Hello,

We sell household goods online under our own brand and want to add a round robot vacuum cleaner for flats and small houses. It cleans hard floors and short carpet, dry only, and is started by a button. We expect to sell 50,000 a year. The ex-works cost has to stay near 50 dollars, or our shop price won't hold.

It must get under sofas and between chair legs: at most 85 mm high and 365 mm across, soft bristles not counted, and no heavier than 2.3 kg. It should cross door sills of 12 mm, reach the dirt along walls and stop at stairs. We need at least 1,000 Pa of suction, room for 500 ml or 0.2 kg of dirt, and 1.65 hours of ordinary cleaning per charge at a mean draw of 17 W. Children will step on it, so allow for 300 N anywhere on top.

It has to work with the charging dock that we already sell. The dock gives 15 V and 0.5 A through two contacts under the robot, 89.6 mm apart and 120.4 mm ahead of its centre, and sends out an infrared beam to guide the robot home.

Every robot travels by parcel. A carton dropped from 800 mm must not harm it, and it must not switch itself on along the way. Tangled hair and blocked air paths cause many returns, so customers must be able to empty and rinse the dirt container and clear out hair without tools. The robot must meet IEC 60335-2-2, and its battery must be cleared for transport under UN 38.3.

Our manufacturer assembles appliances and circuit boards. Its suppliers cover sheet metal, machining, die casting, extrusion, plastics and rubber moulding, thermoforming, wire and spring work, cut soft materials, plating, motors and batteries.

Kind regards

# The design

**What the brief asks of the machine**

1. **Load cases.** I allow 2.0 kg for the robot and 0.2 kg for dirt: 2.2 × 9.81 = 21.6 N on the floor. The hard cases are a 300 N foot over one wheel, a full bin at the rear, and a stair edge met at full speed.

**Layout under a sofa**

2. **Finding its way by touch.** The robot wanders, and turns when a bumper or floor sensor tells it to. A laser turret would clean in neater lanes, but 20 mm of turret on a 76 mm body makes 96 mm, against 85 allowed. It would also take a large bite out of 50 dollars.

3. **Bin behind, blower and battery in front.** I estimate the empty robot's centre of mass 16 mm ahead of the axle: 2.0 × 16 = 32 kg·mm. Dirt 100 mm behind takes away 20 and leaves 12. The other choice, a blower beside the bin, moves 95 g back by about 160 mm. That costs 15 kg·mm, and the full robot would sit on its tail. An 8 mm ball under the bin, 9.3 mm off the floor, catches it if it rocks back.

4. **An ABS body.** The chassis floor is 2.2 mm thick. Die-cast aluminium at the same walls would turn roughly 0.3 kg of chassis into 0.77 kg, and the robot into about 2.5 kg, over the limit.

**Wheels that keep their grip**

5. **66 mm wheels on swinging arms.** Wheels 10 mm larger would push the top to 86 mm. Rigid wheels are cheaper, but they lose their grip when the underside rides on a sill. Each arm pivots 49 mm ahead of the axle and drops the wheel 20 mm. A 9 N spring acts 27.5 mm above the pivot: 9 × 27.5 / 49 = 5.1 N at the tyre. The wheel carries about 8.4 N, so the arm normally rests folded against its stop.

6. **Drive.** Three gear stages give 4 × 4 × 3.5 = 56:1.
   - Need: I take carpet drag as a fifth of the weight, 4.3 N, or 0.07 N m per wheel.
   - Motor and reducer: 0.15 N m rated and 0.37 at the current limit. At 90 rpm the robot does 0.31 m/s.
   - Teeth: 0.37 N m / 14.7 mm = 25 N on the last pair, about 28 MPa in module 0.7 teeth with 4.3 mm in mesh (form factor 0.3).
   - Axle: a foot over one wheel puts about 310 N some 3 mm outside the sintered bush. On the 6 mm hexagon that is 930 N mm / 21 mm³ = 44 MPa, close to what PA6 stands. So the axle is of steel, and its PA6 gear is moulded round it.
   - Feet: the same load pulls the wheel housing up against its three screws, with about 140 N at the worst one, 5.7 mm from the wall. A plain 3 mm foot, 9 mm wide, would see 800 N mm / 13.5 mm³ = 59 MPa, more than ABS stands. The feet are therefore 5 mm thick up to the screw's head, which leaves 21 MPa at the wall and 31 MPa beside the head.

**Lifting dirt and hair**

7. **One roller and one side brush.** The roller is 151 mm long, between the wheels, with TPU blades and nylon tufts. A 7.3:1 drive turns it at about 970 rpm with 0.047 N m, or 2.3 N at the tuft tips. The side brush, at 41:1, has 0.03 N m, or 0.4 N at its 74 mm tips, and reaches 47 mm past the rim. A second one would need another motor and gearbox, which the cost rules out. What hair and carpet demand of both drives must be measured.

8. **A floating scraper.** It hangs on a hinged shoe that rises 3° over edges, so the lip can stay just 0.1 mm off the floor.

9. **Air path.** Dirt enters the bin low, and air leaves through a pleated filter and a flat duct over the roller to a 1,300 Pa blower. Soft foam seals both ports with about 14 N, which one latch can hold.

**Walls, stairs and feet**

10. **Bumper.** It covers the front half and moves 4 mm. Two sprung levers cut light barriers, so the controller can tell left from right.

11. **Stairs.** Three infrared sensors look down at 149.5 mm radius, one ahead and one to each side. The trailing caster touches 111.5 mm ahead of the axle, so 38 mm at 0.31 m/s leaves 0.12 s to stop. Just after backing up, the caster still points ahead and leaves 21 mm, or 0.07 s, so the controller must start off slowly. Nothing looks down at the rear. The controller therefore backs up only over floor that the robot has just crossed, or out of the dock, and the manual keeps the dock well away from stairs.

12. **A foot on top.** Four ribbed pillars stand 0.1 mm under the cover. With all 300 N on one of the slimmer pair, 15 mm² at its tip sees 20 MPa. The pillar is 61 mm long: hinged at both ends, with 45 mm⁴ at mid-height, it buckles at about π² × 2,200 × 45 / 61² = 260 N. This pair must be thickened or braced, and buckling has to be tested too.

**Charge, parcel and returns**

13. **Battery.** Three 18650 cells, 10.8 V × 3.5 Ah = 37.8 Wh, last 2.2 hours at 17 W. Aged to 80 %, they hold 30.2 Wh and last 1.78 hours. Cheaper 2.6 Ah cells, 28.1 Wh, would have nothing in hand when new and would last 1.32 hours when aged. The larger cells cost more and charge longer, at least 5 hours from the dock's 7.5 W. I buy the pack complete with its protection board, since its maker can then supply the UN 38.3 papers.

14. **Dock.** Two 16 × 20.6 mm pads lie at the given places, tilted 8° with the sloping underside so that no face stands against a sill. Two receivers behind a dark bumper window look for the beam.

15. **Off in its box.** The button sits just 0.1 mm below the top face. Mould tolerances can use that up, so the packing, not yet designed, must leave it free. It turns on a transistor switch that the controller then holds.

16. **No tools for cleaning.** Bin, filter, roller guard, roller, side brush and caster all come out by hand; the drive wheels don't yet. The battery hatch has a screw, since nothing behind it needs cleaning.

**How the pieces are made**

At 50,000 a year moulds pay for themselves. Mouldings mostly have 0.6° of draft, and 3° where mould halves shut on each other.

- ABS, moulded: chassis, covers, bumper, wheel housings, hubs, brush housing, guard, duct, latch.
- PC, moulded: bin and lid, so the dirt shows; sensor windows, trim and button.
- PA6-GF30, moulded: wheel gear arms and their lids, side gear case. The roller's gear case is PBT-GF30.
- Acetal and PA6, moulded: gears, paired so that unlike plastics mesh, except between the side brush's two equal PA6 gears. Acetal also serves for caster roller, caster bush and bumper levers.
- TPE and TPU, moulded: tyres, scraper, roller blades, side brush.
- Steel-rule die: foam seals, felt washer, EPDM flap.
- Metal: stamped, nickel-plated brass pads; a cold-headed caster stem; wheel axles turned from stainless steel; coiled springs, the bin's in stainless steel because it is rinsed.
- Bought: motors, blower, battery, filter, switches, light barriers, bronze bushes, pins, screws and plugs.

One motor pinion serves three motors and one first gear three drives, which saves moulds.

**Wiring**

One main board over the front half has most of its sockets round the edge. Wheel motor leads run in near the arm's pivot, so they bend little. The side motor has its own plug series. The button's 230 mm lead lets the top lie beside the robot while it is plugged in.

**Order of assembly**

1. Build the wheel modules, brush drives and bin aside.
2. Fit pads, floor sensors, caster, bumper levers and light barriers to the chassis.
3. Screw in the wheel modules, side drive and brush housing.
4. Add blower, duct, port seal and main board; plug in.
5. Close the top with eight screws from below, then fit the bumper and its strip.
6. Insert battery and hatch, roller, guard, side brush and bin.

**Check against the brief**

The support for the top over the bin, the stiffer pillars, the stronger blower and the hand-opened wheel hubs named below are not yet in the model that follows, and it can't be released without them.

- Size: met, 330 mm across of 365 allowed and 76 mm high of 85.
- Mass: 2.0 kg estimated; to be tested.
- Dirt: met for room. The tub measures about 660 ml up to the filter's top; tray and filter take about 80, leaving 580 against 500 asked. Above roughly 300 ml the dirt covers the inlet's flap, so filling is to be tested; if the flap jams, the inlet must sit higher, and the filter tray just above it must make room. Balance with 0.2 kg rests on the mass estimate.
- Running time: to be tested. Aged to 80 %, 10.8 × 3.5 × 0.8 = 30.2 Wh still last 1.78 hours at 17 W, which is to be confirmed on an aged pack. With every drive at its rated load, about 27 W, a new pack lasts 84 minutes.
- Suction: the blower is rated 1,300 Pa at 12 V. On the pack's 10.8 V it turns about a tenth slower, which leaves 1,300 × 0.9² = 1,050 Pa, but below about 10.5 V it misses the 1,000 asked, so a stronger blower is needed; to be tested at the mouth, with a nearly empty pack too.
- Sills: to be tested. The bumper's edge clears at 16 mm, but the underside is only 10 mm up and the caster roller's radius is 12 mm, so the robot has to ride up on its sloping underside.
- Dirt along walls: to be tested.
- Stairs: to be tested, in reverse too, where only the controller's limit and the dock's place guard the robot. If it can fall there, it needs a floor sensor at the rear.
- 300 N on top: missed over the bin, where no pillar stands and the lid lies on soft foam. The two ribs drawn there end 0.2 mm above the lid, but over its middle; others under the top must pass a foot's load through the lid to the bin's walls. Their depth, hard seats for the lid, and how rails and ball then carry the bin have to be worked out. Elsewhere the slimmer pillars must be stiffened first; then it is to be tested, above all on the wheel housings' feet and the 1.8 mm wall behind them.
- Dock: met for contact positions, 2 × 44.8 = 89.6 mm apart and 120.4 mm ahead, and for supply, 15 V against a full pack's 12.6; the height of the dock's contacts is still to be asked, and homing to be tested.
- Parcel drop and IEC 60335-2-2: to be tested. UN 38.3: the pack maker's papers are to be checked.
- Staying off in transit: to be tested.
- Cleaning without tools: met for bin, filter, roller, side brush and caster; missed for the drive wheels, which are screwed on. Their hubs' rims run 1 mm from the arms, so fingers can't reach hair wound round the axles. The hubs need a fastening that opens by hand, and more than the present 2 mm beside the tyre to slide off.
- Cost: not costed; parts and labour have to be priced against the 50 dollars. Touch navigation, a single side brush, shared gears and moulded pieces serve it.

design.py (build123d, millimetres) builds the pieces and their assembly, and ends with product, the parts list, where each made piece names the folder of its shop programs. Its other words: bodies: what moves as one, the first standing still; joins: how the copies of a body hold; joints: a tree, each at 0 in the pose drawn; after: joints that move first; flexible: thin and springy; stops: copies that meet at the end of a range; couples: gears, screws, belts and cables; followers: pushed along until they touch; rolls: how it runs on the floor; springs: their two ends; cables: drawn only; order: each copy with the way it comes from, and how far; show: about six seconds of the product at work; along: threaded on before the wire is fixed; limbs: a latch, tab or flap that bends as part of its piece; yearly: how many are made in a year; spec: the ratings, loads, sizes and flows of such a product; turn: leaves its place by turning; drives: what moves each axis; tools: tool points with their payload. Part 1 of 5:

FILE: design.py
"""Round robot vacuum cleaner. It stands on its wheels; its front is -y and its left is +x."""
from functools import cache
from math import acos, atan2, cos, degrees, dist, pi, radians, sin, sqrt, tan

from build123d import *


SIDES = (1, -1)  # left, right
DRAFT = 0.6
SHUT_OFF = 3  # draft of the edges along which the halves of a mould shut on each other
GATE_ROOM, GATE_SUNK = 2, 0.6  # width and depth of the room for a gate's mark where another piece lies close
WALL = 2.2
PLATE = 1.8  # wall of the smaller mouldings
CORNER, SMALL_CORNER, ROOT = 1, 0.8, 0.5  # radii of the mouldings' inside corners, about half their wall, and at the roots of ribs and bosses
PILOT, CLEAR = 2.3, 3.2  # holes for 2.9 screws
SMALL_PILOT, SMALL_CLEAR = 1.8, 2.5  # holes for 2.2 screws
GLASS_PILOT = 1.95  # for them in glass-filled plastic
BOSS, SMALL_BOSS = 6.4, 4.8
HINGE_PIN, HINGE_L, HINGE_HOLE, HINGE_EYE, KNUCKLE_W = 1.5, 8, 1.49, 1.7, 4  # of the bin's lid and the floating shoe
DIRECTOR = (0.5, 0.4)  # width and height of the ridge that melts in an ultrasonic weld

# Body
HEIGHT = 76
BUMPER_R, REAR_R = 165, 164
UNDER = 10  # ground clearance
FLOOR = UNDER + WALL
FLAT_R, SLOPE = 122, 0.2  # the underside rises outside this radius
STEP_R, LEDGE_R, FRONT_R = 147, 157, 154.8
LEDGE_Z = 18.5
LEDGE_TOP = LEDGE_Z + WALL
FRONT_TOP, SEAM, CEILING = 27, 62, 72.3
WAIST_X, WAIST_Y = 152.4, 7.5  # the gap behind each end of the bumper
SHELL_SCREWS = [(45.7, -140.3), (-45.7, -140.3), (119.2, -78.7), (-126.3, -80.4), (147.3, 12.2), (-147.3, 12.2), (122, 84.5), (-122, 84.5)]
TOWER_BORE = 7.6
VENT_ANGLES = range(12, 30, 2)  # exhaust slots in both flanks
CROWN_R, TRIM_R, TRIM_Z, SHELF_Z = 149, 146, 74.5, 73  # top
GUIDE_Z, SKIRT_Z = 68.6, 68.5  # lower edges over the bin and behind the bumper
BUTTON_AT, BUTTON_D, BUTTON_FLANGE_Z = (0, -122), 20, 70.7
BUTTON_PLAY = 0.4  # above its flange, so that no tolerance holds the switch down
RIM_CHAMFER = 1.3
BOARD_PILLARS, ARCH_PILLARS, PILLAR_W = [(-19, -57), (63, -63)], (-55, 58), 7  # they carry the top when someone steps on it

# Bumper
TRAVEL, YAW = 4, 1  # straight back, and the degrees that it swings when struck on one side
STRIP_Z, STRIP_TOP, STRIP_IN, STRIP_OUT = 16, 17.6, 152, 163.4
GUIDE_ANGLE, STOP_ANGLE, BUFFER_ANGLE = 14, 39.5, 21
PEG_R, PEG_D = 153.9, 3.6  # on the strip: two guide the bumper's middle, two keep it on
BUMPER_END = 2
BUMPER_TOP, BUMPER_WALL = 71, 2
CAP_LIP_R, CAP_LIP_Z = 161.8, 69.8  # locates the cap for welding
STRIP_SCREW_R, STRIP_SCREW_ANGLES = 157.7, (8.9, 34, 62, 88.5)
STANDOFF_D, STANDOFF_TOP, SCALLOP = 6.6, 21.2, 4.6
DOCK_WINDOW_W, DOCK_WINDOW_Z, DOCK_WINDOW_GATE = 64, 52, (0, -163.7)
LEVER_AT, LEVER_Z, LEVER_T, LEVER_ARM = (32, -128), 28, 5, 30
LEVER_SPRING_X, LEVER_SPRING_L, LEVER_SPRING_D = 58, 17, 5
BARRIER_AT, BARRIER_EAR, BARRIER_EAR_W = (44, -112), 10, 4.8  # light barrier behind each lever
BARRIER_FORK_X = 39.4  # a fork keeps its ear from turning about the screw
FLAG_L, FLAG_W = 8.7, 6  # the lever's flag rests clear of the barrier's beam, and a knock from any side pushes it right across

# Cliff sensors, charging pads, battery
CLIFF_ANGLES = (0, 77.5, -77.5)
CLIFF_R, CLIFF_L, CLIFF_W, CLIFF_Z = 149.5, 30, 7.5, 16.5
CLIFF_SCREW, CLIFF_EYE, CLIFF_EAR, CLIFF_BOARD_T, CLIFF_CORNER = 17.6, 4.5, 1.2, 0.8, 0.6
PAD_AT, PAD_W, PAD_L, PAD_T = (44.8, -120.4), 16, 20.6, 0.38
PAD_Z, PAD_TILT = 12.05, 8
PAD_TAB_W, PAD_TAB_H, PAD_TAB_Y, PAD_BEND, PAD_FOLD = 5, 5.8, 10.1, 0.4, 3.5
BEZEL_W, BEZEL_L = 21.5, 25.6
HATCH = (-69, -104.4, -26, -27)
HATCH_SCREW, HATCH_EAR_W, HATCH_EAR_TOP = (-21.4, -65.8), 11.5, 14.2
HATCH_TONGUES = (-88, -44)
BATTERY_AT, BATTERY_ROOF, CELL_D, PACK_L = (-47.5, -65.7), 49, 18.6, 69
BATTERY_PLUG, PLUGGED_H = (-34, -48), 16.5  # it hangs from the main board into the well, where two fingers reach it

# Caster
CASTER_Y, CASTER_WELL_D, TRAIL = -120, 49, 8.5
CASTER_D, CASTER_W, CASTER_PIN_D, CASTER_PIN_L = 24, 21, 2.5, 30
CASTER_ROOF, FORK_TOP, SOCKET_TOP, STEM_D, STEM_FOOT = 35.6, 33, 46, 4, 25
COLLAR_TOP, BUSH_D, BUSH_ARM_X, BUSH_BARB_Z = FORK_TOP + 1.1, 7.4, 6.1, 45.5
PIN_POCKETS, PIN_POCKET_Z = (CASTER_PIN_L + 1, 5.1), 8  # length over both pockets and width, just under the fork
PIN_SEAT, PIN_SEAT_X, PIN_THROAT = CASTER_PIN_D + 0.1, 12.3, 2.1  # rigid seats carry the caster's pin, and jaws beyond them keep it in
JAW_TIP, JAW_ROOT, JAW_TOP, JAW_GAP = 10.5, 16, 17.8, 1  # heights of the jaws, and the room round them
FORK_ROWS = [(9, 17.5, 13.3, -8.5), (13, 19.6, 16.4, -5.8), (17, 21.1, 19.15, -3.3), (21, 22.1, 21.3, -1.3), (25, 22.6, 22.45, -0.3), (29, 22.85, 22.8, -0.05), (FORK_TOP, 23, 23, 0)]  # z, half width, half length, middle

# Wheel modules: drawn in (y, z), and stacked along x
WELL_IN, WELL_STEP, WELL_OUT, WELL_FRONT, WELL_MID, WELL_REAR = 99.5, 120.5, 137.5, -37.6, 18.6, 38.6
TYRE_D, TYRE_W, TYRE_X, TREAD, LUGS = 66, 16, 109.5, 2, 18
HUB_D, HUB_WEB, HEX_AF = 57, 104, 6
AXLE = (0, TYRE_D / 2)
PIVOT, SWING = (-49, 30.5), 24
ARM_IN, ARM_OUT = 118.5, 133.5
ARM_FLOOR, ARM_RIM, GEAR_X = 120.1, 131.7, 120.5
ARM_SCREWS = [(-27, 17.6), (3, 15.2), (-24.5, 51.4), (13, 45.6)]
SLEEVE_R, TRUNNION_D, STOP_LUG, STOP_D = 14.2, 8, (-22, 44), 5
ARM_HOOK, HOUSING_HOOK, HOOK_D, WHEEL_SPRING_X, WHEEL_SPRING_D = (-50, 58), (27.5, 58), 4, 124.1, 6.5
WHEEL_WIRE = 0.8
HOOK_SEAT = WHEEL_SPRING_X - WHEEL_WIRE / 2  # the spring's hooks lie on ribs that keep its coils off the tyre
HOUSING_IN, COVER_IN, COVER_OUT, HOUSING_FOOT, EAR_Z, EAR_T, EAR_HALF = 97.7, 135.6, 137.2, 21, 24, 3, 4.8
EAR_ROOT = 5  # thickness of these feet between the wall and the screw's head
HOUSING_ROOM = [(-64, 56), (-56, 64), (-42, 67.5), (26, 67.5), (WELL_REAR, 55)]
COVER_SCREWS = [(-62.5, 62), (35.5, 63.5), (42, 31)]
MODULE_SCREWS = [(92, -31), (108, 48.5), (143.6, -4)]  # in plan
SADDLE_HALF, SADDLE_IN = 7, 128.2  # the folded arm bears on it right over the axle
LIFT_SWITCH, LIFT_PITCH = (-30.9, 60.4), 6.5  # the arm's spring post trips it in the last 3 mm of the wheel's drop
LIFT_SCREWS = [(LIFT_SWITCH[0], LIFT_SWITCH[1] + side * LIFT_PITCH / 2) for side in SIDES]
LIFT_TAB_PITCH, LIFT_WIRE_Y = 5.08, LIFT_SWITCH[0] + 8.2
WIRE_FORK = (128, -70, 50)  # carries each side cliff sensor's wires

# Gears: module, teeth, profile shift
SHIFT, FACE, STACK, GEAR_PIN, GEAR_BORE, PINION_L = 0.35, 4, 9, 2, 2.15, 4.6
GATE_R = 4  # a gear is gated outside its thrust faces
AXLE_HUB = STACK - GATE_SUNK  # no thrust face: the bush holds the axle both ways
WEB_DEPTH = 1.8  # of the recess under a compound gear
PRESS = 0.02  # of a steel pin or shaft in a moulding
PINION = (0.5, 12, SHIFT)
FIRST = ((0.5, 48, -SHIFT), (0.6, 12, SHIFT))
SECOND = ((0.6, 48, -SHIFT), (0.7, 12, SHIFT))
AXLE_GEAR = (0.7, 42, -SHIFT)
SIDE_GEAR = ((0.5, 40, -SHIFT), PINION)
SPINDLE_GEAR = (0.5, 44, -SHIFT)
IDLER = (0.6, 30, -SHIFT)
SOCKET_GEAR = (0.6, 22, SHIFT)

# Motors: can diameter and length, boss diameter and height, shaft diameter and length, screw pitch and thread
WHEEL_MOTOR = (24.4, 30.8, 6.4, 1.6, 2, 6.5, 17, 2.5)
SIDE_MOTOR = (24.4, 18, 6, 1.2, 2, 7, 17, 2)
ROLLER_MOTOR = (27.7, 37.8, 10, 2, 2.3, 12, 16, 2.5)

# Side brush
BRUSH_AT, BRUSH_HUB_D, BRUSH_ARM_R, BRUSH_TIP_R, BRUSH_POSE = (-107.5, -87.3), 23, 25.5, 74, -4.5
BRUSH_Z, BRUSH_TOP, DROOP, BRUSH_SQUARE, SQUARE_L = 5, 16.5, 8.5, 5, 7
TUFT_ROOT, TUFT_Z, TUFT_TOUCH_R, TUFT_TIP_Z = 18, 7.1, 61, 0.62
DISH_AT, DISH_R, DISH_Z = (-103, -80), 24, 13.3
SIDE_FLOOR, SIDE_RIM, SIDE_GEAR_Z, SPINDLE_D = 22.5, 37.4, 22.8, 8
UPPER_PIN_Z = SIDE_RIM - 13
PIN_SLOT = 0.2  # each way: the lower pin places the lid, and the upper one clocks it in a slot
SIDE_EARS = [(-77, -116), (-80.5, -73.5)]
SIDE_LID_SCREWS = [(-104, -101.5), (-76.5, -101.5), (-103, -72.7)]

# Main roller
ROLLER_X, ROLLER_AT, ROLLER_R, ROLLER_POSE = 3.3, (9.5, 19.5), 20.5, 12  # the tufts reach 1 into the floor; the stiffer blades wipe it with 0.2
CORE_D, CORE_HALF = 18, 75.6
CORE_BORE, GROOVE_Z, PLUG_L = 10.4, 6.4, 7
DOG_W, DOG_L, DOG_TURN = 3.6, 4.4, 78
BLADE_T, BLADE_V, BLADE_TIP, BAR_X = 1.4, 3.7, 19.7, 29.5
TUFT_D, TUFT_PITCH, TUFT_FOOT, TUFT_ANGLES, HALF_ROW = 2.2, 4.9, 5.4, (-104, -15), 14
TUFT_STIFF_R, TUFT_BEND = 10, 60  # the floor bends a tuft outside this radius, by so many degrees
GUARD, GUARD_HOLE, GUARD_Z = (-85, -20.2, 97.3, 44), (-80.3, -15.1, 85.1, 35.3), 8
SHOE, MOUTH, SHOE_Z = (-79.5, -14.3, 84.3, 33.5), (-77.3, -10.3, 82, 25.5), 4
SHOE_HINGE, SHOE_FLOAT, SHOE_TABS = (-11, 10.9), 3, (24, 28)  # it trails, so that an edge lifts the scraper and its clamp
SHOE_LUGS = (85.4, -80.6)  # inner faces of the guard's lugs
LATCH_X, LATCH_W = (-52.6, 57.4), 16.5
SCRAPER_SCREWS, SCRAPER_Z = [(2.4 + 48.8 * k, 29.7) for k in (-1.5, -0.5, 0.5, 1.5)], 5.6
DECK_Z, DECK_TOP, ARCH_R, CHAMBER = 13, 15, 21.3, (-74.5, 80.6)  # brush housing
DECK_SCREWS, DECK_SCREW_Z = [(-2, -25.5), (-80, 50), (80, 50)], 20
UNDER_SCREW = (-91.2, -21.3)
PORT_X, PORT_TOP, PORT_Y, PORT_FOAM = (-30, 36), 32, 50.7, 3  # the bin squeezes the foam by a third
DRIVE_IN, DRIVE_FLOOR, DRIVE_RIM, DRIVE_OUT, DRIVE_GEAR_X = 82.6, 85.6, 95.4, 97.2, 86
DRIVE_EARS, DRIVE_EAR_X = [(9.5, 50), (36.5, 24)], 77
DRIVE_LID_SCREWS = [(-7, 61.5), (-17, 30), (16.5, 44)]
CAP_X, CAP_L, CAP_W, DRIVE_SQUARE = -83, 8, 14, 6
ROLLER_PIN = (3, 16, 5, 1)  # diameter and length of shank and head; the head keeps the bearing cap on the roller

# Blower and duct
BLOWER_AT, BLOWER_R, BLOWER_Z, BLOWER_TOP, BLOWER_EAR_R, BLOWER_EAR_ANGLES = (27, -61), 31, 16, 41, 37, (35, 205, 275)
INLET_D, OUTLET_L, OUTLET_W, GROMMET_Z = 30, 35, 20, 20
DUCT_X, DUCT_Z, DUCT_H, DUCT_WALL, DUCT_RAMP, DUCT_RISE = (-14, 36), 43, 11, 1.6, (18, 44), 6.4
DUCT_END = PORT_Y - 0.45  # the bin's wall leans forward
DUCT_SCREWS, DUCT_EAR_Z = [(-19, 9.5), (41, 9.5), (-11, -50)], 52

# Dust bin
BIN_Y, BIN_ANGLE, BIN_R, BIN_WALL = 52.7, 52.2, 163.4, 2
BIN_TOP, LID_Z, LID_TOP, LID_HINGE, KNUCKLE_X = 65, 66.4, 68.2, (48.8, 66.2), 55
BIN_INLET, BIN_OUTLET = (17, 31), (51, 60)  # heights
LID_TAIL, LID_OPEN, BIN_OUT, BAY_GAP = 4.2, 127, 140, 0.5
RUNNER_X, RUNNER_Y, RUNNER_Z, RUNNER_TOP, RUNNER_T = 112, 47, 54, 64, 2.6  # each slides between a rail of the chassis and one of the top
LAND, LAND_Z = 0.9, 64.3  # the lid's gasket is squeezed by narrow lands only
TRAY_X, TRAY_Y, TRAY_Z, TRAY_EAR_Y, TRAY_EAR_Z = 54, 109.4, 36, 86, 61.2
TRAY_NUB, FILTER_NUB = 0.35, 0.24  # tray and filter click under them, and stay when the bin is emptied
GRIP_W, GRIP_Y = 58, 158
BALL_Y, BALL_SOCKET_D = 152.5, 12.5
BALL_D, BALL_Z, SOCKET_Z = 8, 13.3, 11.2  # the ball lands first when the robot rocks back
POCKET_X, POCKET_Y = 16.3, 145
CATCH_Z, CATCH_TRAVEL, SEAT_Z, CATCH_Y, CATCH_TOP = 31, 3.2, 19, 150.1, 71
LATCH_POST_Z = CATCH_Z - 6  # tip of the post that guides the latch's spring
LATCH_GUIDE_X, LATCH_GUIDE_Y, LATCH_PLAY = 10, 145.5, 0.1  # ribs without draft, on which the latch slides
LATCH_COVER_Z, KEEPER_Y, KEEPER_Z, LID_CATCH_HALF, LID_CATCH_BEND = 63, 161.1, 56, 6, 6

# Boards
BOARD, BOARD_Z, BOARD_T = (-66, -106, 76, -32), 58.4, 1.6
BOARD_SCREWS = [(-58, -100), (-58, -38), (68, -100), (68, -38)]
PANEL, PANEL_Z, PANEL_SCREWS = (-26, -146, 26, -112), 63, [(-19, -122), (19, -122)]
# reference: series, pins, the way that its mouth faces (0 front, 90 left, 180 rear, 270 right), place along that edge
SOCKETS = {
    "J2": ("PH", 2, 0, -30), "J3": ("PH", 6, 90, -53), "J4": ("PH", 6, 270, -53), "J5": ("PH", 2, 90, -66),
    "J6": ("PH", 2, 270, -66), "J7": ("VH", 2, 180, 39), "J8": ("XH", 2, 270, -88), "J9": ("PH", 4, 90, -88), "J10": ("PH", 3, 0, 31),
    "J11": ("PH", 3, 90, -76), "J12": ("PH", 3, 270, -76), "J13": ("PH", 3, 0, 44), "J14": ("PH", 3, 0, -44), "J15": ("PH", 7, 180, -42),
}
SERIES = {"PH": (2, 3.9, 7.6, 4.8), "XH": (2.5, 4.9, 11.5, 6.1), "VH": (3.96, 3.9, 15.4, 8.5)}  # side-entry JST: pitch, length beyond the pins, depth, height
PINS_BEHIND, VH_HOLE = {"PH": 6.25, "XH": 7.6, "VH": 13.4}, 1.7  # from the mouth
PLUG_OUT, PANEL_LEAD_Y, CLIFF_LEAD = 2, -133, (9.6, -0.7)

SIDEWAYS = Plane.YZ.location  # places a piece that is drawn in (y, z) and stacked along x


def toward(point, length, angle):
    return (point[0] + length * cos(radians(angle)), point[1] + length * sin(radians(angle)))


def bearing(a, b):
    return degrees(atan2(b[1] - a[1], b[0] - a[0]))


def lean(height):
    """How far a drafted face moves over this height."""
    return height * tan(radians(DRAFT))


def underside(radius):
    return UNDER + max(radius - FLAT_R, 0) * SLOPE


def centres(a, b):
    return a[0] * (a[1] + b[1]) / 2


def tip_radius(gear):
    return gear[0] * (gear[1] / 2 + 1 + gear[2])


def meshed(turn, gear, at, mate, mate_at):
    """The turn at which a mate's teeth stand in the gaps of a gear."""
    line = bearing(at, mate_at)
    return line + 180 + 180 / mate[1] + (line - turn) * gear[1] / mate[1]


def elbow(a, first, b, second):
    """The point to the right of a-b that lies at these distances from a and b."""
    span = dist(a, b)
    return toward(a, first, bearing(a, b) - degrees(acos((first**2 + span**2 - second**2) / (2 * first * span))))


FIRST_ANGLE = 32
FIRST_AT = toward(PIVOT, centres(PINION, FIRST[0]), FIRST_ANGLE)
SECOND_AT = elbow(FIRST_AT, centres(FIRST[1], SECOND[0]), AXLE, centres(SECOND[1], AXLE_GEAR))
LOWER_AT = toward(BRUSH_AT, centres(PINION, SPINDLE_GEAR), 20)
UPPER_AT = toward(LOWER_AT, centres(PINION, SIDE_GEAR[0]), -60)
SIDE_MOTOR_AT = toward(UPPER_AT, centres(PINION, SIDE_GEAR[0]), -100)
IDLER_AT = toward(ROLLER_AT, centres(IDLER, SOCKET_GEAR), 112)
REDUCER_AT = toward(IDLER_AT, centres(IDLER, FIRST[1]), 120)
ROLLER_MOTOR_AT = toward(REDUCER_AT, centres(PINION, FIRST[0]), 168)
STRIP_SCREWS = [toward((0, 0), STRIP_SCREW_R, side * angle - 90) for angle in STRIP_SCREW_ANGLES for side in SIDES]
GUIDE_PEGS, STOP_PEGS = [[toward((0, 0), PEG_R, side * angle - 90) for side in SIDES] for angle in (GUIDE_ANGLE, STOP_ANGLE)]
YAW_TRAVEL = STOP_PEGS[0][0] * sin(radians(YAW))  # how far the bumper's middle goes back as it swings
BLOWER_EARS = [toward(BLOWER_AT, BLOWER_EAR_R, angle) for angle in BLOWER_EAR_ANGLES]
BUMPER_FOOT_R = BUMPER_R - lean(BUMPER_TOP - STRIP_TOP)
LEVER_MID = LEVER_Z + LEVER_T / 2
LEVER_SEAT_Y = LEVER_AT[1] + 1.5 + LEVER_SPRING_L


def motor_screws(motor, at, line):
    """Both face screws, square to the line toward the first gear."""
    return [toward(at, motor[6] / 2, line + turn) for turn in (90, -90)]


WHEEL_MOTOR_SCREWS = motor_screws(WHEEL_MOTOR, PIVOT, FIRST_ANGLE)
SIDE_MOTOR_SCREWS = motor_screws(SIDE_MOTOR, SIDE_MOTOR_AT, bearing(SIDE_MOTOR_AT, UPPER_AT))
ROLLER_MOTOR_SCREWS = motor_screws(ROLLER_MOTOR, ROLLER_MOTOR_AT, bearing(ROLLER_MOTOR_AT, REDUCER_AT))


# Sketches and features that many pieces use


def rect(x0, y0, x1, y1, radius=0.0):
    with BuildSketch() as outline:
        with Locations(((x0 + x1) / 2, (y0 + y1) / 2)):
            Rectangle(abs(x1 - x0), abs(y1 - y0))
        if radius:
            fillet(outline.vertices(), radius)
    return outline.sketch


def grown(corners, by):
    return (corners[0] - by, corners[1] - by, corners[2] + by, corners[3] + by)


def around(at, width, length):
    return (at[0] - width / 2, at[1] - length / 2, at[0] + width / 2, at[1] + length / 2)


def disc(radius, at=(0, 0)):
    with BuildSketch() as outline:
        with Locations(at):
            Circle(radius)
    return outline.sketch


def polygon(points, radius=0.0):
    if sum(a[0] * b[1] - a[1] * b[0] for a, b in zip(points, [*points[1:], points[0]])) < 0:
        points = points[::-1]
    with BuildSketch() as outline:
        Polygon(*points, align=None)
        if radius:
            fillet(outline.vertices(), radius)
    return outline.sketch


def slot(a, b, width):
    with BuildSketch() as outline:
        with Locations(((a[0] + b[0]) / 2, (a[1] + b[1]) / 2)):
            SlotCenterToCenter(dist(a, b), width, rotation=bearing(a, b))
    return outline.sketch


def bar(a, b, width):
    line = bearing(a, b)
    return polygon([toward(a, width / 2, line - 90), toward(b, width / 2, line - 90), toward(b, width / 2, line + 90), toward(a, width / 2, line + 90)])


def lobes(circles):
    with BuildSketch() as outline:
        for at, radius in circles:
            with Locations(at):
                Circle(radius)
    return outline.sketch


def hexagon(across_flats):
    return polygon([toward((0, 0), across_flats / sqrt(3), 60 * k) for k in range(6)])


def prism(outline, z0, z1, draft=DRAFT):
    """The outline, true to size at z0, drawn to z1. It narrows by the draft on its way, or widens if that is negative."""
    solid = Solid.extrude(Pos(0, 0, z0) * outline.faces()[0], (0, 0, z1 - z0))
    if not draft:
        return solid
    flanks = [face for face in solid.faces() if abs(face.normal_at().Z) < 0.5]
    return solid.draft(flanks, Plane((0, 0, z0), z_dir=(0, 0, z1 - z0)), draft)


def flat(outline, z0, z1):
    return prism(outline, z0, z1, 0)


def block(x0, y0, x1, y1, z0, z1, draft=0.0):
    return prism(rect(x0, y0, x1, y1), z0, z1, draft)


def rod(at, diameter, z0, z1):
    return Solid.make_cylinder(diameter / 2, abs(z1 - z0), Plane((*at, min(z0, z1))))


def post(at, diameter, z0, z1, draft=DRAFT):
    """A round boss or core pin that narrows from z0 to z1."""
    height = abs(z1 - z0)
    return Solid.make_cone(diameter / 2, diameter / 2 - height * tan(radians(draft)), height, Plane((*at, z0), z_dir=(0, 0, z1 - z0)))


def rib(a, b, thickness, z0, z1):
    return prism(bar(a, b, thickness), z0, z1)


def at_height(edges, z):
    return ShapeList(edge for edge in edges if all(abs((edge @ k).Z - z) < 0.001 for k in (0, 0.3, 0.6)))


def blunt(core, z, radius=CORNER):
    """A core with its end at this height rounded, so that it leaves no sharp corner."""
    return core.fillet(radius, at_height(core.edges(), z))


def inside_corners(body, *features, turn=45):
    """The edges at which the surface turns inward by so many degrees or more: all, or those that lie on these features."""
    sides = {}
    for face in body.faces():
        for edge in face.edges():
            sides.setdefault(edge, []).append((face.normal_at(edge @ 0.5), edge % 0.5))
    corners = [edge for edge, ((first, way), *others) in sides.items() if others and first.cross(others[0][0]).dot(way) < -sin(radians(turn))]
    return ShapeList(edge for edge in corners if not features or any(feature.solid().is_inside(edge @ 0.5, 0.01) for feature in features))


def turned(profile, at=(0, 0)):
    """A profile of (radius, z), or its sketch, revolved about an upright axis."""
    section = polygon(profile) if isinstance(profile, list) else profile
    return Solid.revolve(Plane.XZ.location * section.faces()[0], 360, Axis.Z).translate((*at, 0))


def along_x(outline, x0, x1):
    """An outline in (y, z), drawn along x."""
    return flat(outline, x0, x1).transform_shape(Plane.YZ.reverse_transform)


def along_y(outline, y0, y1):
    """An outline in (x, z), drawn along y."""
    return flat(outline, -y1, -y0).transform_shape(Plane.XZ.reverse_transform)


def bore(at, diameter, mouth, bottom, draft=0.0):
    """A pin's or bush's hole with its lead-in."""
    lead, end = 0.3 if bottom > mouth else -0.3, diameter / 2 - abs(bottom - mouth) * tan(radians(draft))
    return turned([(0, mouth), (diameter / 2 + 0.3, mouth), (diameter / 2, mouth + lead), (end, bottom), (0, bottom)], at)


def pilot(at, diameter, mouth, bottom):
    """The cored hole for a tapping screw."""
    return bore(at, diameter, mouth, bottom, DRAFT)


def dimple(at, z):
    """Room for a gate's mark, in a face that looks down."""
    return post(at, GATE_ROOM, z, z + GATE_SUNK, 15)


def with_directors(body, *seams):
    """A piece for an ultrasonic weld: along each seam under it runs an energy director, and on its left the trap that takes the melt."""
    width, height = DIRECTOR
    ridge, trap = [polygon([(at, way * height), (at - 0.6 * width, -0.2 * way * height), (at + 0.6 * width, -0.2 * way * height)]) for at, way in ((0, -1), (width + 0.1, 1))]
    with BuildPart() as piece:
        add(body)
        for seam in seams:
            across = Plane(seam @ 0, x_dir=Vector(0, 0, 1).cross(seam % 0), z_dir=seam % 0).location
            sweep(across * ridge, seam, transition=Transition.RIGHT)
            sweep(across * trap, seam, transition=Transition.RIGHT, mode=Mode.SUBTRACT)
    return piece.part


def below(lift=0.0):
    """All that lies under the underside."""
    return turned([(0, 0), (200, 0), (200, underside(200) + lift), (FLAT_R, UNDER + lift), (0, UNDER + lift)])


def rim_chamfer(radius):
    foot = radius - RIM_CHAMFER
    return turned([(foot - 1, underside(foot) - 1), (foot + 3, underside(foot) - 1), (foot + 3, underside(foot) + 3)])


def pillar(at, foot):
    """Two crossed ribs that end just under the top."""
    with BuildSketch() as cross:
        add([rect(*around(at, *size)) for size in ((PILLAR_W, 2.6), (2.6, PILLAR_W))])
        fillet(cross.vertices().sort_by_distance(at)[:4], SMALL_CORNER)
    return prism(cross.sketch, foot, CEILING - 0.1)


def pad_place(side):
    """A charging pad's seat lies in the slope of the underside, so that no face of it stands against a sill."""
    x, y = side * PAD_AT[0], PAD_AT[1]
    return Location((x, y, PAD_Z), (y, -x, 0), PAD_TILT)


def bay(gap):
    """The bin's sector, wider by a gap."""
    angle = radians(BIN_ANGLE)
    edge = [((y * sin(angle) + gap) / cos(angle), y) for y in (BIN_Y - gap, 200)]
    return polygon(edge + [(-x, y) for x, y in edge[::-1]])


def body_plan(front_r, rear_r, inset=0.0):
    """The smaller front half, which the bumper surrounds, and the full rear half."""
    edge = [(WAIST_X - inset, WAIST_Y + inset), (WAIST_X - inset + 24, WAIST_Y + inset + 12), (180, 180)]
    front = disc(front_r - inset) & rect(inset - WAIST_X, -180, WAIST_X - inset, 30)
    return front + (disc(rear_r - inset) & polygon(edge + [(-x, y) for x, y in edge[::-1]]))


def gear_outline(module, teeth, shift):
    """Involute teeth of 20 degrees, each thinner by 0.08 module; one tooth lies on +x."""
    pressure = radians(20)
    base, tip, root = module * teeth / 2 * cos(pressure), tip_radius((module, teeth, shift)), module * (teeth / 2 - 1.25 + shift)

    def flank(radius, side, k):
        roll = acos(min(base / radius, 1))
        half = (pi / 2 + 2 * shift * tan(pressure) - 0.08) / teeth + tan(pressure) - pressure - tan(roll) + roll
        return toward((0, 0), radius, 360 * k / teeth + side * degrees(half))

    foot, edges = max(root, base), []
    for k in range(teeth):
        edges += [Edge.make_three_point_arc(*(flank(radius, side, k) for radius in (foot, (foot + tip) / 2, tip))) for side in SIDES]
        edges += [Edge.make_line(flank(root, side, k), flank(foot, side, k)) for side in SIDES if foot > root]
        edges += [Edge.make_line(flank(tip, -1, k), flank(tip, 1, k)), Edge.make_line(flank(root, 1, k), flank(root, -1, k + 1))]
    return Face(Wire(edges))


def cliff_place(angle):
    """A cliff sensor's place: x along the rim, -y outward."""
    return Rot(0, 0, angle) * Pos(0, -CLIFF_R, 0)


def cliff_outline(more=0.0):
    with BuildSketch() as outline:
        Rectangle(CLIFF_L + 2 * more, CLIFF_W + 2 * more)
        fillet(outline.vertices().group_by(Axis.Y)[0], 3 + more)
    return outline.sketch


# Chassis and top


def wheel_well(side):
    corners = [(WELL_IN, WELL_FRONT), (WELL_OUT, WELL_FRONT), (WELL_OUT, WELL_MID), (WELL_STEP, WELL_MID), (WELL_STEP, WELL_REAR), (WELL_IN, WELL_REAR)]
    return polygon([(side * x, y) for x, y in corners])


def dish(lift=0.0):
    """The hollow that gives the side brush's arms room."""
    return turned([(0, 5), (DISH_R + lift / 2, 5), (DISH_R + lift / 2, UNDER - 0.2 + lift), (DISH_R - 7 + lift / 2, DISH_Z + lift), (0, DISH_Z + lift)], DISH_AT)


def end_recess(side):
    """Room for the boss at an end of the bumper."""
    x, y = STRIP_SCREWS[-2]
    way = polygon([(side * (x + 6), y - 1.4), (side * x, y - 1.4), (side * (x - 3), y + TRAVEL + 0.7), (side * (x + 6), y + TRAVEL + 0.7)])
    return flat(Face(way.faces()[0].outer_wire().offset_2d(STANDOFF_D / 2 + 0.3)), LEDGE_Z - 0.4, STANDOFF_TOP + 0.4)


def tongue_windows():
    """In the battery well's wall, over each of the hatch's tongues."""
    return [block(HATCH[0] - 4, y - 4.5, HATCH[0] + 3, y + 4.5, FLOOR, BATTERY_ROOF + 4, -SHUT_OFF) for y in HATCH_TONGUES]


FOOTING = UNDER + 1  # ribs and bosses start inside the floor
EAR_END = (HATCH_SCREW[0] + 4, HATCH_SCREW[1])


def chassis_floor():
    """With the wells, the wheel modules' seats, the ribs and the bosses that stand on it."""
    rim = [(WELL_IN, WELL_REAR), (WELL_OUT, WELL_REAR), (WELL_OUT, -30), (WELL_OUT + PLATE, -30), (WELL_OUT + PLATE, WELL_REAR + 2), (WELL_IN, WELL_REAR + 2)]
    wells = [
        post((0, CASTER_Y), CASTER_WELL_D + 2 * WALL, FOOTING, CASTER_ROOF + WALL),
        prism(slot((-3, CASTER_Y), (3, CASTER_Y), 11.4), CASTER_ROOF, BUSH_BARB_Z - 0.1),
        post(BRUSH_AT, 29.2, FOOTING, LEDGE_TOP),
    ]
    battery_well = [
        prism(rect(*grown(HATCH, 0.6), 2), FOOTING, BATTERY_ROOF + WALL),
        flat(rect(*grown(HATCH, 2.2), 3), FOOTING, 14),
        prism(slot((HATCH[2], HATCH_SCREW[1]), EAR_END, HATCH_EAR_W + 4.4), FOOTING, HATCH_EAR_TOP + 2),
    ]
    ribs = [
        *[prism(polygon([(side * (x + 0.2), y + 0.2) for x, y in rim]), FOOTING, HOUSING_FOOT - 0.1) for side in SIDES],
        *[rib((side * (WELL_IN + 0.2), -65.2), (side * 134, -65.2), PLATE, FOOTING, HOUSING_FOOT - 0.1) for side in SIDES],
        *[rib((-5, y), (95, y), 1.3, FOOTING, FLOOR + 2.6) for y in (-45, -70)],
        *[rib((x, -88), (x, -24), 1.3, FOOTING, FLOOR + 2.6) for x in (12, 44, 76)],
    ]
    bosses = [
        *[post((side * x, y), BOSS, FOOTING, EAR_Z) for x, y in MODULE_SCREWS for side in SIDES],
        *[post((side * LEVER_AT[0], LEVER_AT[1]), 6.6, FOOTING, LEVER_Z - 0.1) for side in SIDES],
        *[post((side * (BARRIER_AT[0] - BARRIER_EAR), BARRIER_AT[1]), SMALL_BOSS, FOOTING, LEVER_MID - 0.75) for side in SIDES],
        *[post(at, BOSS, FOOTING, DECK_SCREW_Z) for at in DECK_SCREWS],
        *[post(at, SMALL_BOSS + 0.4, FOOTING, LEDGE_TOP) for at in SIDE_EARS],
        *[post(at, 6.2, FOOTING, GROMMET_Z) for at in BLOWER_EARS],
        post(DUCT_SCREWS[2], 5.2, FOOTING, DUCT_EAR_Z),
        *[post(at, 5.2, FOOTING if at[0] > 0 else BATTERY_ROOF + 1, BOARD_Z) for at in BOARD_SCREWS],
    ]
    with BuildPart() as floor:
        add(below(WALL - 0.02))  # just inside the tub's own floor
        for features, radius in ((wells, CORNER), (battery_well, ROOT), (ribs, ROOT), (bosses, ROOT)):
            add(features)
            fillet(inside_corners(floor.part, *features), radius)
        add(dish(WALL))
        add(prism(body_plan(FRONT_R, REAR_R, 1) - bay(BAY_GAP + 1), UNDER, SEAM) - below(1), mode=Mode.INTERSECT)
    return floor.part

def make_chassis():
    caster = (0, CASTER_Y)
    cliffs = [cliff_place(angle) for angle in CLIFF_ANGLES]
    pads = [(side * PAD_AT[0], PAD_AT[1]) for side in SIDES]
    bezels = [flat(rect(*around(at, BEZEL_W, BEZEL_L), 5), 5, 20) for at in pads]
    with BuildPart() as chassis:
        # tub, with a low wall behind the bumper, and notches for the air ports, the bin's wings and the exhaust
        room = prism(body_plan(FRONT_R, REAR_R, 2.4) - bay(BAY_GAP + 2.4), UNDER, SEAM + 1, -DRAFT) - below(WALL)
        add(prism(body_plan(FRONT_R, REAR_R) - bay(BAY_GAP), UNDER, SEAM))
        add(room, mode=Mode.SUBTRACT)
        notches = [block(-170, -170, 170, -10, FRONT_TOP, SEAM + 1, -DRAFT), block(-42, 45, 46, 60, FLOOR, SEAM + 1, -DRAFT), block(-RUNNER_X, 45, RUNNER_X, 95, SEAM - 2, SEAM + 1)]
        vents = [bar(toward((0, 0), 158, 90 - side * (90 - angle)), toward((0, 0), 168, 90 - side * (90 - angle)), 2.2) for angle in VENT_ANGLES for side in SIDES]
        add(notches + [prism(vent, 42, SEAM + 1, -DRAFT) for vent in vents], mode=Mode.SUBTRACT)
        # the ledge that the bumper's strip slides under, the screw towers, and the rails for the bin's runners
        add([
            turned([(144.6, 13), (LEDGE_R, 13), (LEDGE_R, LEDGE_TOP), (146.4, LEDGE_TOP), (144.6, 16.5)]) & block(-156.2, -170, 156.2, WAIST_Y + 1.2, 0, 30),
            *[upright(at, 0, bearing(at, (0, 0)) + 10) * post((0, 0), TOWER_BORE + 4.2, FOOTING, SEAM) for at in SHELL_SCREWS],
            *[rib((side * RUNNER_X, RUNNER_Y + 8), (side * RUNNER_X, 90), WALL, FOOTING, RUNNER_Z - 0.1) - prism(bay(BAY_GAP + 1), UNDER, SEAM, -DRAFT) for side in SIDES],
        ])
        fillet(inside_corners(chassis.part, room), CORNER)
        add(chassis_floor())
        # buffers that the bumper's wall lands on
        landed = flat(disc(BUMPER_FOOT_R - BUMPER_WALL, (0, TRAVEL)), LEDGE_Z, LEDGE_TOP)
        add([landed & Rot(0, 0, side * angle) * block(-6.5, -BUMPER_R, 6.5, 1 - LEDGE_R, LEDGE_Z, LEDGE_TOP) for angle in (BUFFER_ANGLE, STOP_ANGLE) for side in SIDES])
        # each rail ends in a flared slot
        flare = [(-RUNNER_T / 2 - 0.3, RUNNER_Z - 0.1), (RUNNER_T / 2 + 0.3, RUNNER_Z - 0.1), (RUNNER_T / 2 + 1.4, SEAM + 1), (-RUNNER_T / 2 - 1.4, SEAM + 1)]
        add([along_y(polygon([(side * RUNNER_X + x, z) for x, z in flare]), 75, 95) for side in SIDES], mode=Mode.SUBTRACT)
        # seats for the hatch's screw, the pads and the sensors
        add([
            prism(slot((HATCH[2] + 1.5, HATCH_SCREW[1]), HATCH_SCREW, 5.6), HATCH_EAR_TOP, 24),
            *[bezel & pad_place(side) * block(-20, -20, 20, 20, 0, WALL) for side, bezel in zip(SIDES, bezels)],
            *[place * prism(cliff_outline(1.7), 15, FRONT_TOP) for place in cliffs],
            *[place * block(-18, 0, 18, 6.4, 14, LEDGE_TOP - 0.2, DRAFT) for place in cliffs[1:]],
            *[rib((side * 119.4, 87.9), (side * 118, 89.7), 8, FOOTING, SEAM - 2) for side in SIDES],
            post(UNDER_SCREW, 9.6, FOOTING, DECK_TOP - 0.4),
        ])
        # forks for the wires
        x, y, z = WIRE_FORK
        add([block(*around((side * x, y), 2.4, 6), FOOTING, z + 4, DRAFT) - block(*around((side * x, y), 4, 2.2), z - 1.3, z + 5, -DRAFT) for side in SIDES])
        # pivots and spring seats of the bumper levers
        for side in SIDES:
            pivot, x = (side * LEVER_AT[0], LEVER_AT[1]), side * LEVER_SPRING_X
            add([
                post(pivot, 4.6, LEVER_Z - 1, LEVER_Z + LEVER_T + 0.2),
                prism(rect(x - 4.6, LEVER_SEAT_Y - 5, x + 4.6, LEVER_SEAT_Y + 1.8) - rect(x - 2.8, LEVER_SEAT_Y - 6, x + 2.8, LEVER_SEAT_Y - lean(LEVER_MID - FOOTING)), FOOTING, LEVER_Z + LEVER_T + 1),
                rib((x, LEVER_SEAT_Y - 4), (x, LEVER_SEAT_Y + 0.5), 1.5, FOOTING, LEVER_MID - LEVER_SPRING_D / 2 - 0.1),
            ])
        # forks for the light barriers' ears
        for at in [(side * BARRIER_FORK_X, BARRIER_AT[1]) for side in SIDES]:
            add(block(*around(at, 1.6, BARRIER_EAR_W + 3.2), FOOTING, LEVER_MID + 0.25, DRAFT) - block(*around(at, 4, BARRIER_EAR_W + 0.2), LEVER_MID - 0.75, LEVER_MID + 1, -DRAFT))
        # pillars, and pegs for the blower's grommets
        add([pillar(at, FOOTING) for at in BOARD_PILLARS] + [post(at, 4.4, GROMMET_Z - 1, GROMMET_Z + 5.6) for at in BLOWER_EARS])
        add([place * prism(slot((side * (CLIFF_SCREW - 2), 0), (side * CLIFF_SCREW, 0), 4.6), LEDGE_Z + 1, FRONT_TOP) for place in cliffs for side in SIDES])
        # underside, and its step for the strip
        add([below() - bezels, rim_chamfer(REAR_R), *[bezel & pad_place(side) * block(-20, -20, 20, 20, -9, 0) for side, bezel in zip(SIDES, bezels)]], mode=Mode.SUBTRACT)
        step = (disc(170) - disc(STEP_R) - disc(14.5, BRUSH_AT) - disc(5.6, SHELL_SCREWS[2])) & rect(-180, -180, 180, WAIST_Y - 0.5)
        add([prism(step, 13, LEDGE_Z), *[place * block(-17, -3, 17, 4.9, 13, LEDGE_Z, DRAFT) for place in cliffs[1:]]], mode=Mode.SUBTRACT)
        add([block(side * (131.8 + k * 1.3), -61.6 + k * 2.8, side * (139 + k * 1.2), -60.4 + k * 2.8, LEDGE_Z - 0.3, LEDGE_Z + 1) for k in range(3) for side in SIDES])
        marks = [Rot(0, 0, side * angle) * block(-half, -STRIP_IN - 0.3, half, -STEP_R - 0.3, LEDGE_Z - 0.1, LEDGE_Z + 0.6) for angle, half in ((GUIDE_ANGLE, 5), (STOP_ANGLE, 6.5)) for side in SIDES]
        add(marks, mode=Mode.SUBTRACT)
        # slots for the strip's pegs: the middle pair guides it, and the outer pair is closed in front
        slots = [slot((x, y - 6), (x, y + TRAVEL + 0.3), PEG_D + 0.5) for x, y in GUIDE_PEGS]
        slots += [rect(x - PEG_D / 2 - 1, y - PEG_D / 2, x + PEG_D / 2 + 1, y + PEG_D / 2 + TRAVEL + 0.5, 1.5) for x, y in STOP_PEGS]
        # room for the bumper's bosses as it goes back and swings
        slots += [slot((x, y - 3), (x, y + SCALLOP), 2 * SCALLOP) for x, y in STRIP_SCREWS[:-2]]
        slots += [slot((x, y), (x - side * 2.4, y + SCALLOP), 2 * SCALLOP - 0.6) for side, (x, y) in zip(SIDES, STRIP_SCREWS[-4:-2])]
        add([prism(outline, LEDGE_Z - 0.4, FRONT_TOP + 1, -DRAFT) for outline in slots] + [end_recess(side) for side in SIDES], mode=Mode.SUBTRACT)
        # openings
        add([
            *[prism(wheel_well(side), UNDER - 1, 18, -DRAFT) for side in SIDES],
            flat(rect(GUARD[0] - 0.3, GUARD[1] - 0.1, GUARD[2] + 0.3, GUARD[3] + 0.3, 0.8), UNDER - 1, FLOOR + 0.1),
            along_y(polygon([(GUARD[0] - 2.4, UNDER), (GUARD[0], UNDER + 0.8), (GUARD[0], UNDER - 1)]), GUARD[1] + 0.7, GUARD[3] - 0.5),
            *[block(x - LATCH_W / 2 - 0.3, 40, x + LATCH_W / 2 + 0.3, 49.8, UNDER - 1, FLOOR + 2 * CORNER) for x in LATCH_X],
            blunt(post(caster, CASTER_WELL_D, UNDER, CASTER_ROOF), CASTER_ROOF),
            flat(rect(*grown(HATCH, 0.2), 2.2), UNDER - 1, UNDER + PLATE),
            blunt(prism(rect(*grown(HATCH, -1.6), 1), UNDER, BATTERY_ROOF), BATTERY_ROOF, ROOT),
            prism(slot((HATCH[2] - 1, HATCH_SCREW[1]), EAR_END, HATCH_EAR_W + 0.4), UNDER, HATCH_EAR_TOP),
            *tongue_windows(),
            *[block(HATCH[0] - 0.2, y - 4.5, HATCH[0] + 3, y + 4.5, UNDER, FLOOR + 0.1) for y in HATCH_TONGUES],
            *[place * prism(cliff_outline(0.1), 14, CASTER_ROOF + 4, -DRAFT) for place in cliffs],
            dish(),
            blunt(post(BRUSH_AT, BRUSH_HUB_D + 1.6, UNDER, LEDGE_Z), LEDGE_Z),
            *[blunt(post(at, TOWER_BORE, UNDER, SEAM - WALL), SEAM - WALL, ROOT) for at in SHELL_SCREWS],
            rod(UNDER_SCREW, 6.5, UNDER - 1, UNDER + 2.6),
        ], mode=Mode.SUBTRACT)
        # ribs that place the battery
        x, y = BATTERY_AT
        add([block(x + side * (CELL_D - 0.1), y + k - 0.9, x + side * (CELL_D + 2.4), y + k + 0.9, BATTERY_ROOF + 0.5, 16, DRAFT) for side in SIDES for k in (-10, 10)])
        add([block(x - 0.9, y + side * (PACK_L / 2 + 0.05), x + 0.9, y + side * (PACK_L / 2 + 3.6), BATTERY_ROOF + 0.5, 16, DRAFT) for side in SIDES])
        # pads' pockets and outlines, finger scoop at the roller's loose end, wire groove
        groove = (disc(FLAT_R + 2) - disc(FLAT_R - 1)) & rect(90, WELL_REAR - 2, 130, 80)
        add([
            *[flat(rect(*around(at, PAD_TAB_W + 4, PAD_L + 2), 1), UNDER, 20) & pad_place(side) * block(-20, -20, 20, 20, WALL, 9) for side, at in zip(SIDES, pads)],
            *[flat(rect(*around(at, BEZEL_W + 1.6, BEZEL_L + 1.6), 5.8) - rect(*around(at, BEZEL_W, BEZEL_L), 5), UNDER - 1, 20) & below(1.1) for at in pads],
            *[block(*around((x, y + 0.15 + side * (PAD_TAB_Y - 0.5)), PAD_TAB_W + 0.6, 1.4), 5, 20) for x, y in pads for side in SIDES],
            along_x(disc(66, (7, UNDER - 65)), -WELL_IN - 1, GUARD[0]),
            flat(groove, UNDER - 1, UNDER + 1.2),
        ], mode=Mode.SUBTRACT)
        # holes
        add([
            *[rod(at, CLEAR, SEAM - 3, SEAM + 1) for at in SHELL_SCREWS],
            rod(UNDER_SCREW, CLEAR, UNDER, DECK_TOP),
            post(caster, BUSH_D + 0.15, CASTER_ROOF, SOCKET_TOP),
            block(*around(caster, 2 * BUSH_ARM_X + 0.3, 4.5), CASTER_ROOF, SOCKET_TOP, DRAFT),
            rod(BRUSH_AT, 11.3, LEDGE_Z - 1, LEDGE_TOP + 1),
            pilot(HATCH_SCREW, PILOT, HATCH_EAR_TOP, 25),
            flat(rect(BATTERY_PLUG[0] - 6.3, BATTERY_PLUG[1] - 6.6, BATTERY_PLUG[0] + 5.6, BATTERY_PLUG[1] + 8.5, 1.5), BATTERY_ROOF - 0.1, BATTERY_ROOF + 3),  # for the battery's plug
            *[pilot((side * x, y), PILOT, EAR_Z, 16.6) for x, y in MODULE_SCREWS for side in SIDES],
            *[pilot(at, PILOT, DECK_SCREW_Z, 11.8) for at in DECK_SCREWS],
            *[pilot(at, SMALL_PILOT, LEDGE_TOP, 15.2) for at in SIDE_EARS],
            *[pilot(at, SMALL_PILOT, GROMMET_Z + 5.6, FLOOR) for at in BLOWER_EARS],
            pilot(DUCT_SCREWS[2], SMALL_PILOT, DUCT_EAR_Z, DUCT_EAR_Z - 12),
            *[pilot(at, SMALL_PILOT, BOARD_Z, BATTERY_ROOF + 1.6) for at in BOARD_SCREWS],
            *[pilot((side * LEVER_AT[0], LEVER_AT[1]), SMALL_PILOT, LEVER_Z + LEVER_T + 0.2, 17) for side in SIDES],
            *[pilot((side * (BARRIER_AT[0] - BARRIER_EAR), BARRIER_AT[1]), SMALL_PILOT, LEVER_MID - 0.75, 20) for side in SIDES],
            *[place * pilot((side * CLIFF_SCREW, 0), SMALL_PILOT, FRONT_TOP, LEDGE_Z + 2) for place in cliffs for side in SIDES],
        ], mode=Mode.SUBTRACT)
    return chassis.part


def crowned(radius, top, edge):
    with BuildSketch() as section:
        Polygon((0, SEAM - 2), (radius + lean(top - SEAM + 2), SEAM - 2), (radius, top), (0, top), align=None)
        fillet(section.vertices().group_by(Axis.Y)[-1].sort_by(Axis.X)[-1], edge)
    return turned(section.sketch)


def skirt_cut_outs():
    """For the bumper and for the bin."""
    return [block(-200, -200, 200, -10, SEAM - 1, SKIRT_Z, SHUT_OFF), prism(bay(3.5), SEAM - 1, GUIDE_Z, SHUT_OFF)]


def make_top_shell():
    rim_r = REAR_R - lean(HEIGHT - UNDER)
    front = rect(-180, -180, 180, WAIST_Y - 0.5)
    with BuildPart() as shell:
        add(crowned(rim_r, HEIGHT, 5))
        add(prism(body_plan(LEDGE_R, 170, 0.5), SEAM, HEIGHT + 1), mode=Mode.INTERSECT)
        room = crowned(rim_r - 2, HEIGHT - WALL, 2.8) & prism(body_plan(LEDGE_R, 170, 2.5), SEAM - 1, HEIGHT)
        room -= post((0, 0), 2 * TRIM_R + 4, HEIGHT, CEILING, 10)
        room -= prism((disc(170) - disc(CROWN_R - WALL)) & rect(-180, -180, 180, WAIST_Y + 1.7), HEIGHT, SHELF_Z - WALL)
        add(room, mode=Mode.SUBTRACT)
        # shelf for the bumper's cap, seat for the trim, and the skirt's cut-outs for bumper and bin
        add([
            flat((disc(170) - disc(CROWN_R)) & front, SHELF_Z, HEIGHT + 0.01),
            rod((0, 0), 2 * TRIM_R + 0.4, TRIM_Z, HEIGHT + 1),
            post((0, 0), 7, TRIM_Z, TRIM_Z - GATE_SUNK, 30),  # takes the mark of the trim's gate
            *skirt_cut_outs(),
        ], mode=Mode.SUBTRACT)
        # grid of ribs; over the bin they guide its lid, and one holds its latch
        grid = [bar((k, -half), (k, half), 1.2) for k in range(-135, 136, 30) for half in [sqrt((TRIM_R - 1) ** 2 - k * k)]]
        grid += [bar((-half, k), (half, k), 1.2) for k in range(-105, 136, 30) for half in [sqrt((TRIM_R - 1) ** 2 - k * k)]]
        add([flat(line, CEILING - 1.7, CEILING + 0.5) for line in grid])
        add([rib((x, BIN_Y + 2), (x, 136), 1.4, CEILING + 0.5, LID_TOP + 0.2) for x in (-30, 30)])
        rail = [(RUNNER_Y - 1, CEILING + 0.5), (RUNNER_Y - 1, RUNNER_TOP + 0.2), (72, RUNNER_TOP + 0.2), (80, GUIDE_Z), (80, CEILING + 0.5)]  # over each of the bin's runners, with a lead-in
        add([along_x(polygon(rail), -120, 120) & rib((side * RUNNER_X, RUNNER_Y), (side * RUNNER_X, 79), 1.6, CEILING + 0.5, SEAM) for side in SIDES])
        add(rib((-14, CATCH_Y + 1.05), (14, CATCH_Y + 1.05), 2, HEIGHT - 2, GUIDE_Z))
        add([post(at, BOSS, TRIM_Z - 0.3 if at[1] > 0 else CEILING + 0.5, SEAM) for at in SHELL_SCREWS])
        add([post(at, SMALL_BOSS, CEILING + 0.5, PANEL_Z + BOARD_T) for at in PANEL_SCREWS])
        add(rod(BUTTON_AT, BUTTON_D + 5, CEILING - 2, CEILING), mode=Mode.SUBTRACT)
        add([
            rod(BUTTON_AT, BUTTON_D + 0.5, CEILING - 1, HEIGHT),
            *[pilot(at, PILOT, SEAM, SHELF_Z - 1.6) for at in SHELL_SCREWS],
            *[pilot(at, SMALL_PILOT, PANEL_Z + BOARD_T, CEILING) for at in PANEL_SCREWS],
        ], mode=Mode.SUBTRACT)
    return shell.part


def make_trim_plate():
    with BuildPart() as trim:
        with BuildSketch(Plane.XY.offset(TRIM_Z)):
            Circle(TRIM_R)
            with Locations(BUTTON_AT):
                Circle(BUTTON_D / 2 + 0.3, mode=Mode.SUBTRACT)
        extrude(amount=HEIGHT - TRIM_Z)
        chamfer(trim.edges().group_by(Axis.Z)[-1], 0.4)
    return trim.part


def make_button():  # lit from below
    radius, foot = BUTTON_D / 2, PANEL_Z + BOARD_T + 5
    with BuildPart() as button:
        with BuildSketch(Plane.XZ) as section:
            Polygon((0, foot), (1.4, foot), (1.5, HEIGHT - 2), (radius - 1.6, HEIGHT - 2), (radius - 1.5, BUTTON_FLANGE_Z), (radius + 1.6, BUTTON_FLANGE_Z),
                    (radius + 1.6, CEILING - BUTTON_PLAY), (radius, CEILING - BUTTON_PLAY), (radius - 0.05, HEIGHT - 0.6), (radius - 0.5, HEIGHT - 0.1), (0, HEIGHT - 0.3), align=None)
            fillet(section.vertices().filter_by_position(Axis.Y, HEIGHT - 2.1, HEIGHT - 1.9), 0.6)
        revolve(axis=Axis.Z)
    return button.part


# Bumper


def bumper_band(inside, outside, z0, z1):
    """A ring whose faces lie so far inside the bumper's outer face."""
    return turned([(BUMPER_FOOT_R + lean(z - STRIP_TOP) - by, z) for by, z in ((inside, z0), (outside, z0), (outside, z1), (inside, z1))])


def bumper_half(parting):
    """All that lies ahead of the bumper's ends, which lean forward above its mould's parting."""
    ahead = rect(-200, -200, 200, BUMPER_END - (parting - STANDOFF_TOP) * tan(radians(SHUT_OFF)))
    return prism(ahead, parting, HEIGHT + 1, SHUT_OFF) + prism(ahead, parting, STRIP_TOP - 1)


def dock_window_gap(more=0.0):
    return block(-DOCK_WINDOW_W / 2 - more, -200, DOCK_WINDOW_W / 2 + more, -150, DOCK_WINDOW_Z, BUMPER_TOP + 1, -SHUT_OFF)


def make_bumper():
    with BuildPart() as bumper:
        add(bumper_band(BUMPER_WALL, 0, STRIP_TOP, BUMPER_TOP))
        add(bumper_half(STANDOFF_TOP), mode=Mode.INTERSECT)
        for x, y in STRIP_SCREWS:  # bosses, each under a rib
            line = bearing((0, 0), (x, y))
            add([
                post((x, y), 5.2, STANDOFF_TOP, 29),
                rib(toward((x, y), 1.5, line), toward((x, y), 5.6, line), 1.4, STANDOFF_TOP, 28.5),
                rib(toward((x, y), 3.7, line), toward((x, y), 5.8, line), 1.8, STANDOFF_TOP, DOCK_WINDOW_Z - 2),
            ])
        add([pilot(at, SMALL_PILOT, STANDOFF_TOP, 27.5) for at in STRIP_SCREWS] + [dock_window_gap(0.05)], mode=Mode.SUBTRACT)
    return bumper.part


def make_bumper_cap():
    with BuildPart() as cap:
        with BuildSketch(Plane.XZ) as section:
            Polygon((154, SHELF_Z + 0.2), (CAP_LIP_R - 0.9, SHELF_Z + 0.2), (CAP_LIP_R - 0.8, CAP_LIP_Z), (CAP_LIP_R + 0.8, CAP_LIP_Z), (CAP_LIP_R + 0.85, BUMPER_TOP),
                    (BUMPER_R, BUMPER_TOP), (BUMPER_R - 0.1, HEIGHT - 0.4), (154, HEIGHT - 0.4), align=None)
            fillet(section.vertices().group_by(Axis.Y)[-1].sort_by(Axis.X)[-1], 3.5)
            fillet(section.vertices().filter_by_position(Axis.Y, SHELF_Z, SHELF_Z + 0.3).sort_by(Axis.X)[-1], 0.6)
        revolve(axis=Axis.Z)
        add(bumper_half(BUMPER_TOP), mode=Mode.INTERSECT)
        add(dimple(DOCK_WINDOW_GATE, BUMPER_TOP), mode=Mode.SUBTRACT)
    radius = BUMPER_R - 0.8
    span = degrees(acos((DOCK_WINDOW_W / 2 + 3) / radius))  # of the weld on each side of the dock window
    seams = [Edge.make_circle(radius, Plane.XY.offset(BUMPER_TOP), *ends) for ends in ((180.5, 180 + span), (360 - span, 359.5))]
    return with_directors(cap.part, *[Wire([seam]) for seam in seams])


def make_dock_window():  # passes the dock's infrared beam
    inside, outside = BUMPER_R - BUMPER_WALL - 0.2, BUMPER_R
    step = lean(BUMPER_TOP - DOCK_WINDOW_Z)
    with BuildPart() as window:
        with BuildSketch(Plane.XZ):
            Polygon((inside + step, DOCK_WINDOW_Z), (outside - step, DOCK_WINDOW_Z), (outside, BUMPER_TOP), (inside, BUMPER_TOP), align=None)
        revolve(axis=Axis.Z)
        add(dock_window_gap(), mode=Mode.INTERSECT)
    return window.part


def make_bumper_strip():
    with BuildPart() as strip:
        with BuildSketch(Plane.XY.offset(STRIP_Z)):
            Circle(STRIP_OUT)
            Circle(STRIP_IN, mode=Mode.SUBTRACT)
            add(polygon([(-170, -170), (170, -170), (170, BUMPER_END), (160, BUMPER_END), (150, -2), (-150, -2), (-160, BUMPER_END), (-170, BUMPER_END)]), mode=Mode.INTERSECT)
            for angle, ahead, behind in zip(CLIFF_ANGLES, (16, 20.5, 16.4), (16, 16.4, 20.5)):
                add(cliff_place(angle) * rect(-ahead, -9.5, behind, 8, 2.5), mode=Mode.SUBTRACT)
            add(slot((BRUSH_AT[0], BRUSH_AT[1] - TRAVEL), BRUSH_AT, 33), mode=Mode.SUBTRACT)
        extrude(amount=STRIP_TOP - STRIP_Z)
        add([post(at, STANDOFF_D, STRIP_TOP - 1, STANDOFF_TOP) for at in STRIP_SCREWS])
        add([turned([(0, STRIP_Z + 1), (PEG_D / 2, STRIP_Z + 1), (PEG_D / 2, LEDGE_TOP - 0.6), (PEG_D / 2 - 0.3, LEDGE_TOP - 0.3), (0, LEDGE_TOP - 0.3)], at) for at in GUIDE_PEGS + STOP_PEGS])
        add([post(at, 4.7, STRIP_Z, STANDOFF_TOP - 1.8) for at in STRIP_SCREWS], mode=Mode.SUBTRACT)
        add([rod(at, SMALL_CLEAR, STRIP_Z, STANDOFF_TOP) for at in STRIP_SCREWS], mode=Mode.SUBTRACT)
    return strip.part


NOSE_Y = -sqrt((BUMPER_FOOT_R + lean(LEVER_Z - STRIP_TOP) - BUMPER_WALL - 2) ** 2 - (LEVER_AT[0] + LEVER_ARM) ** 2)
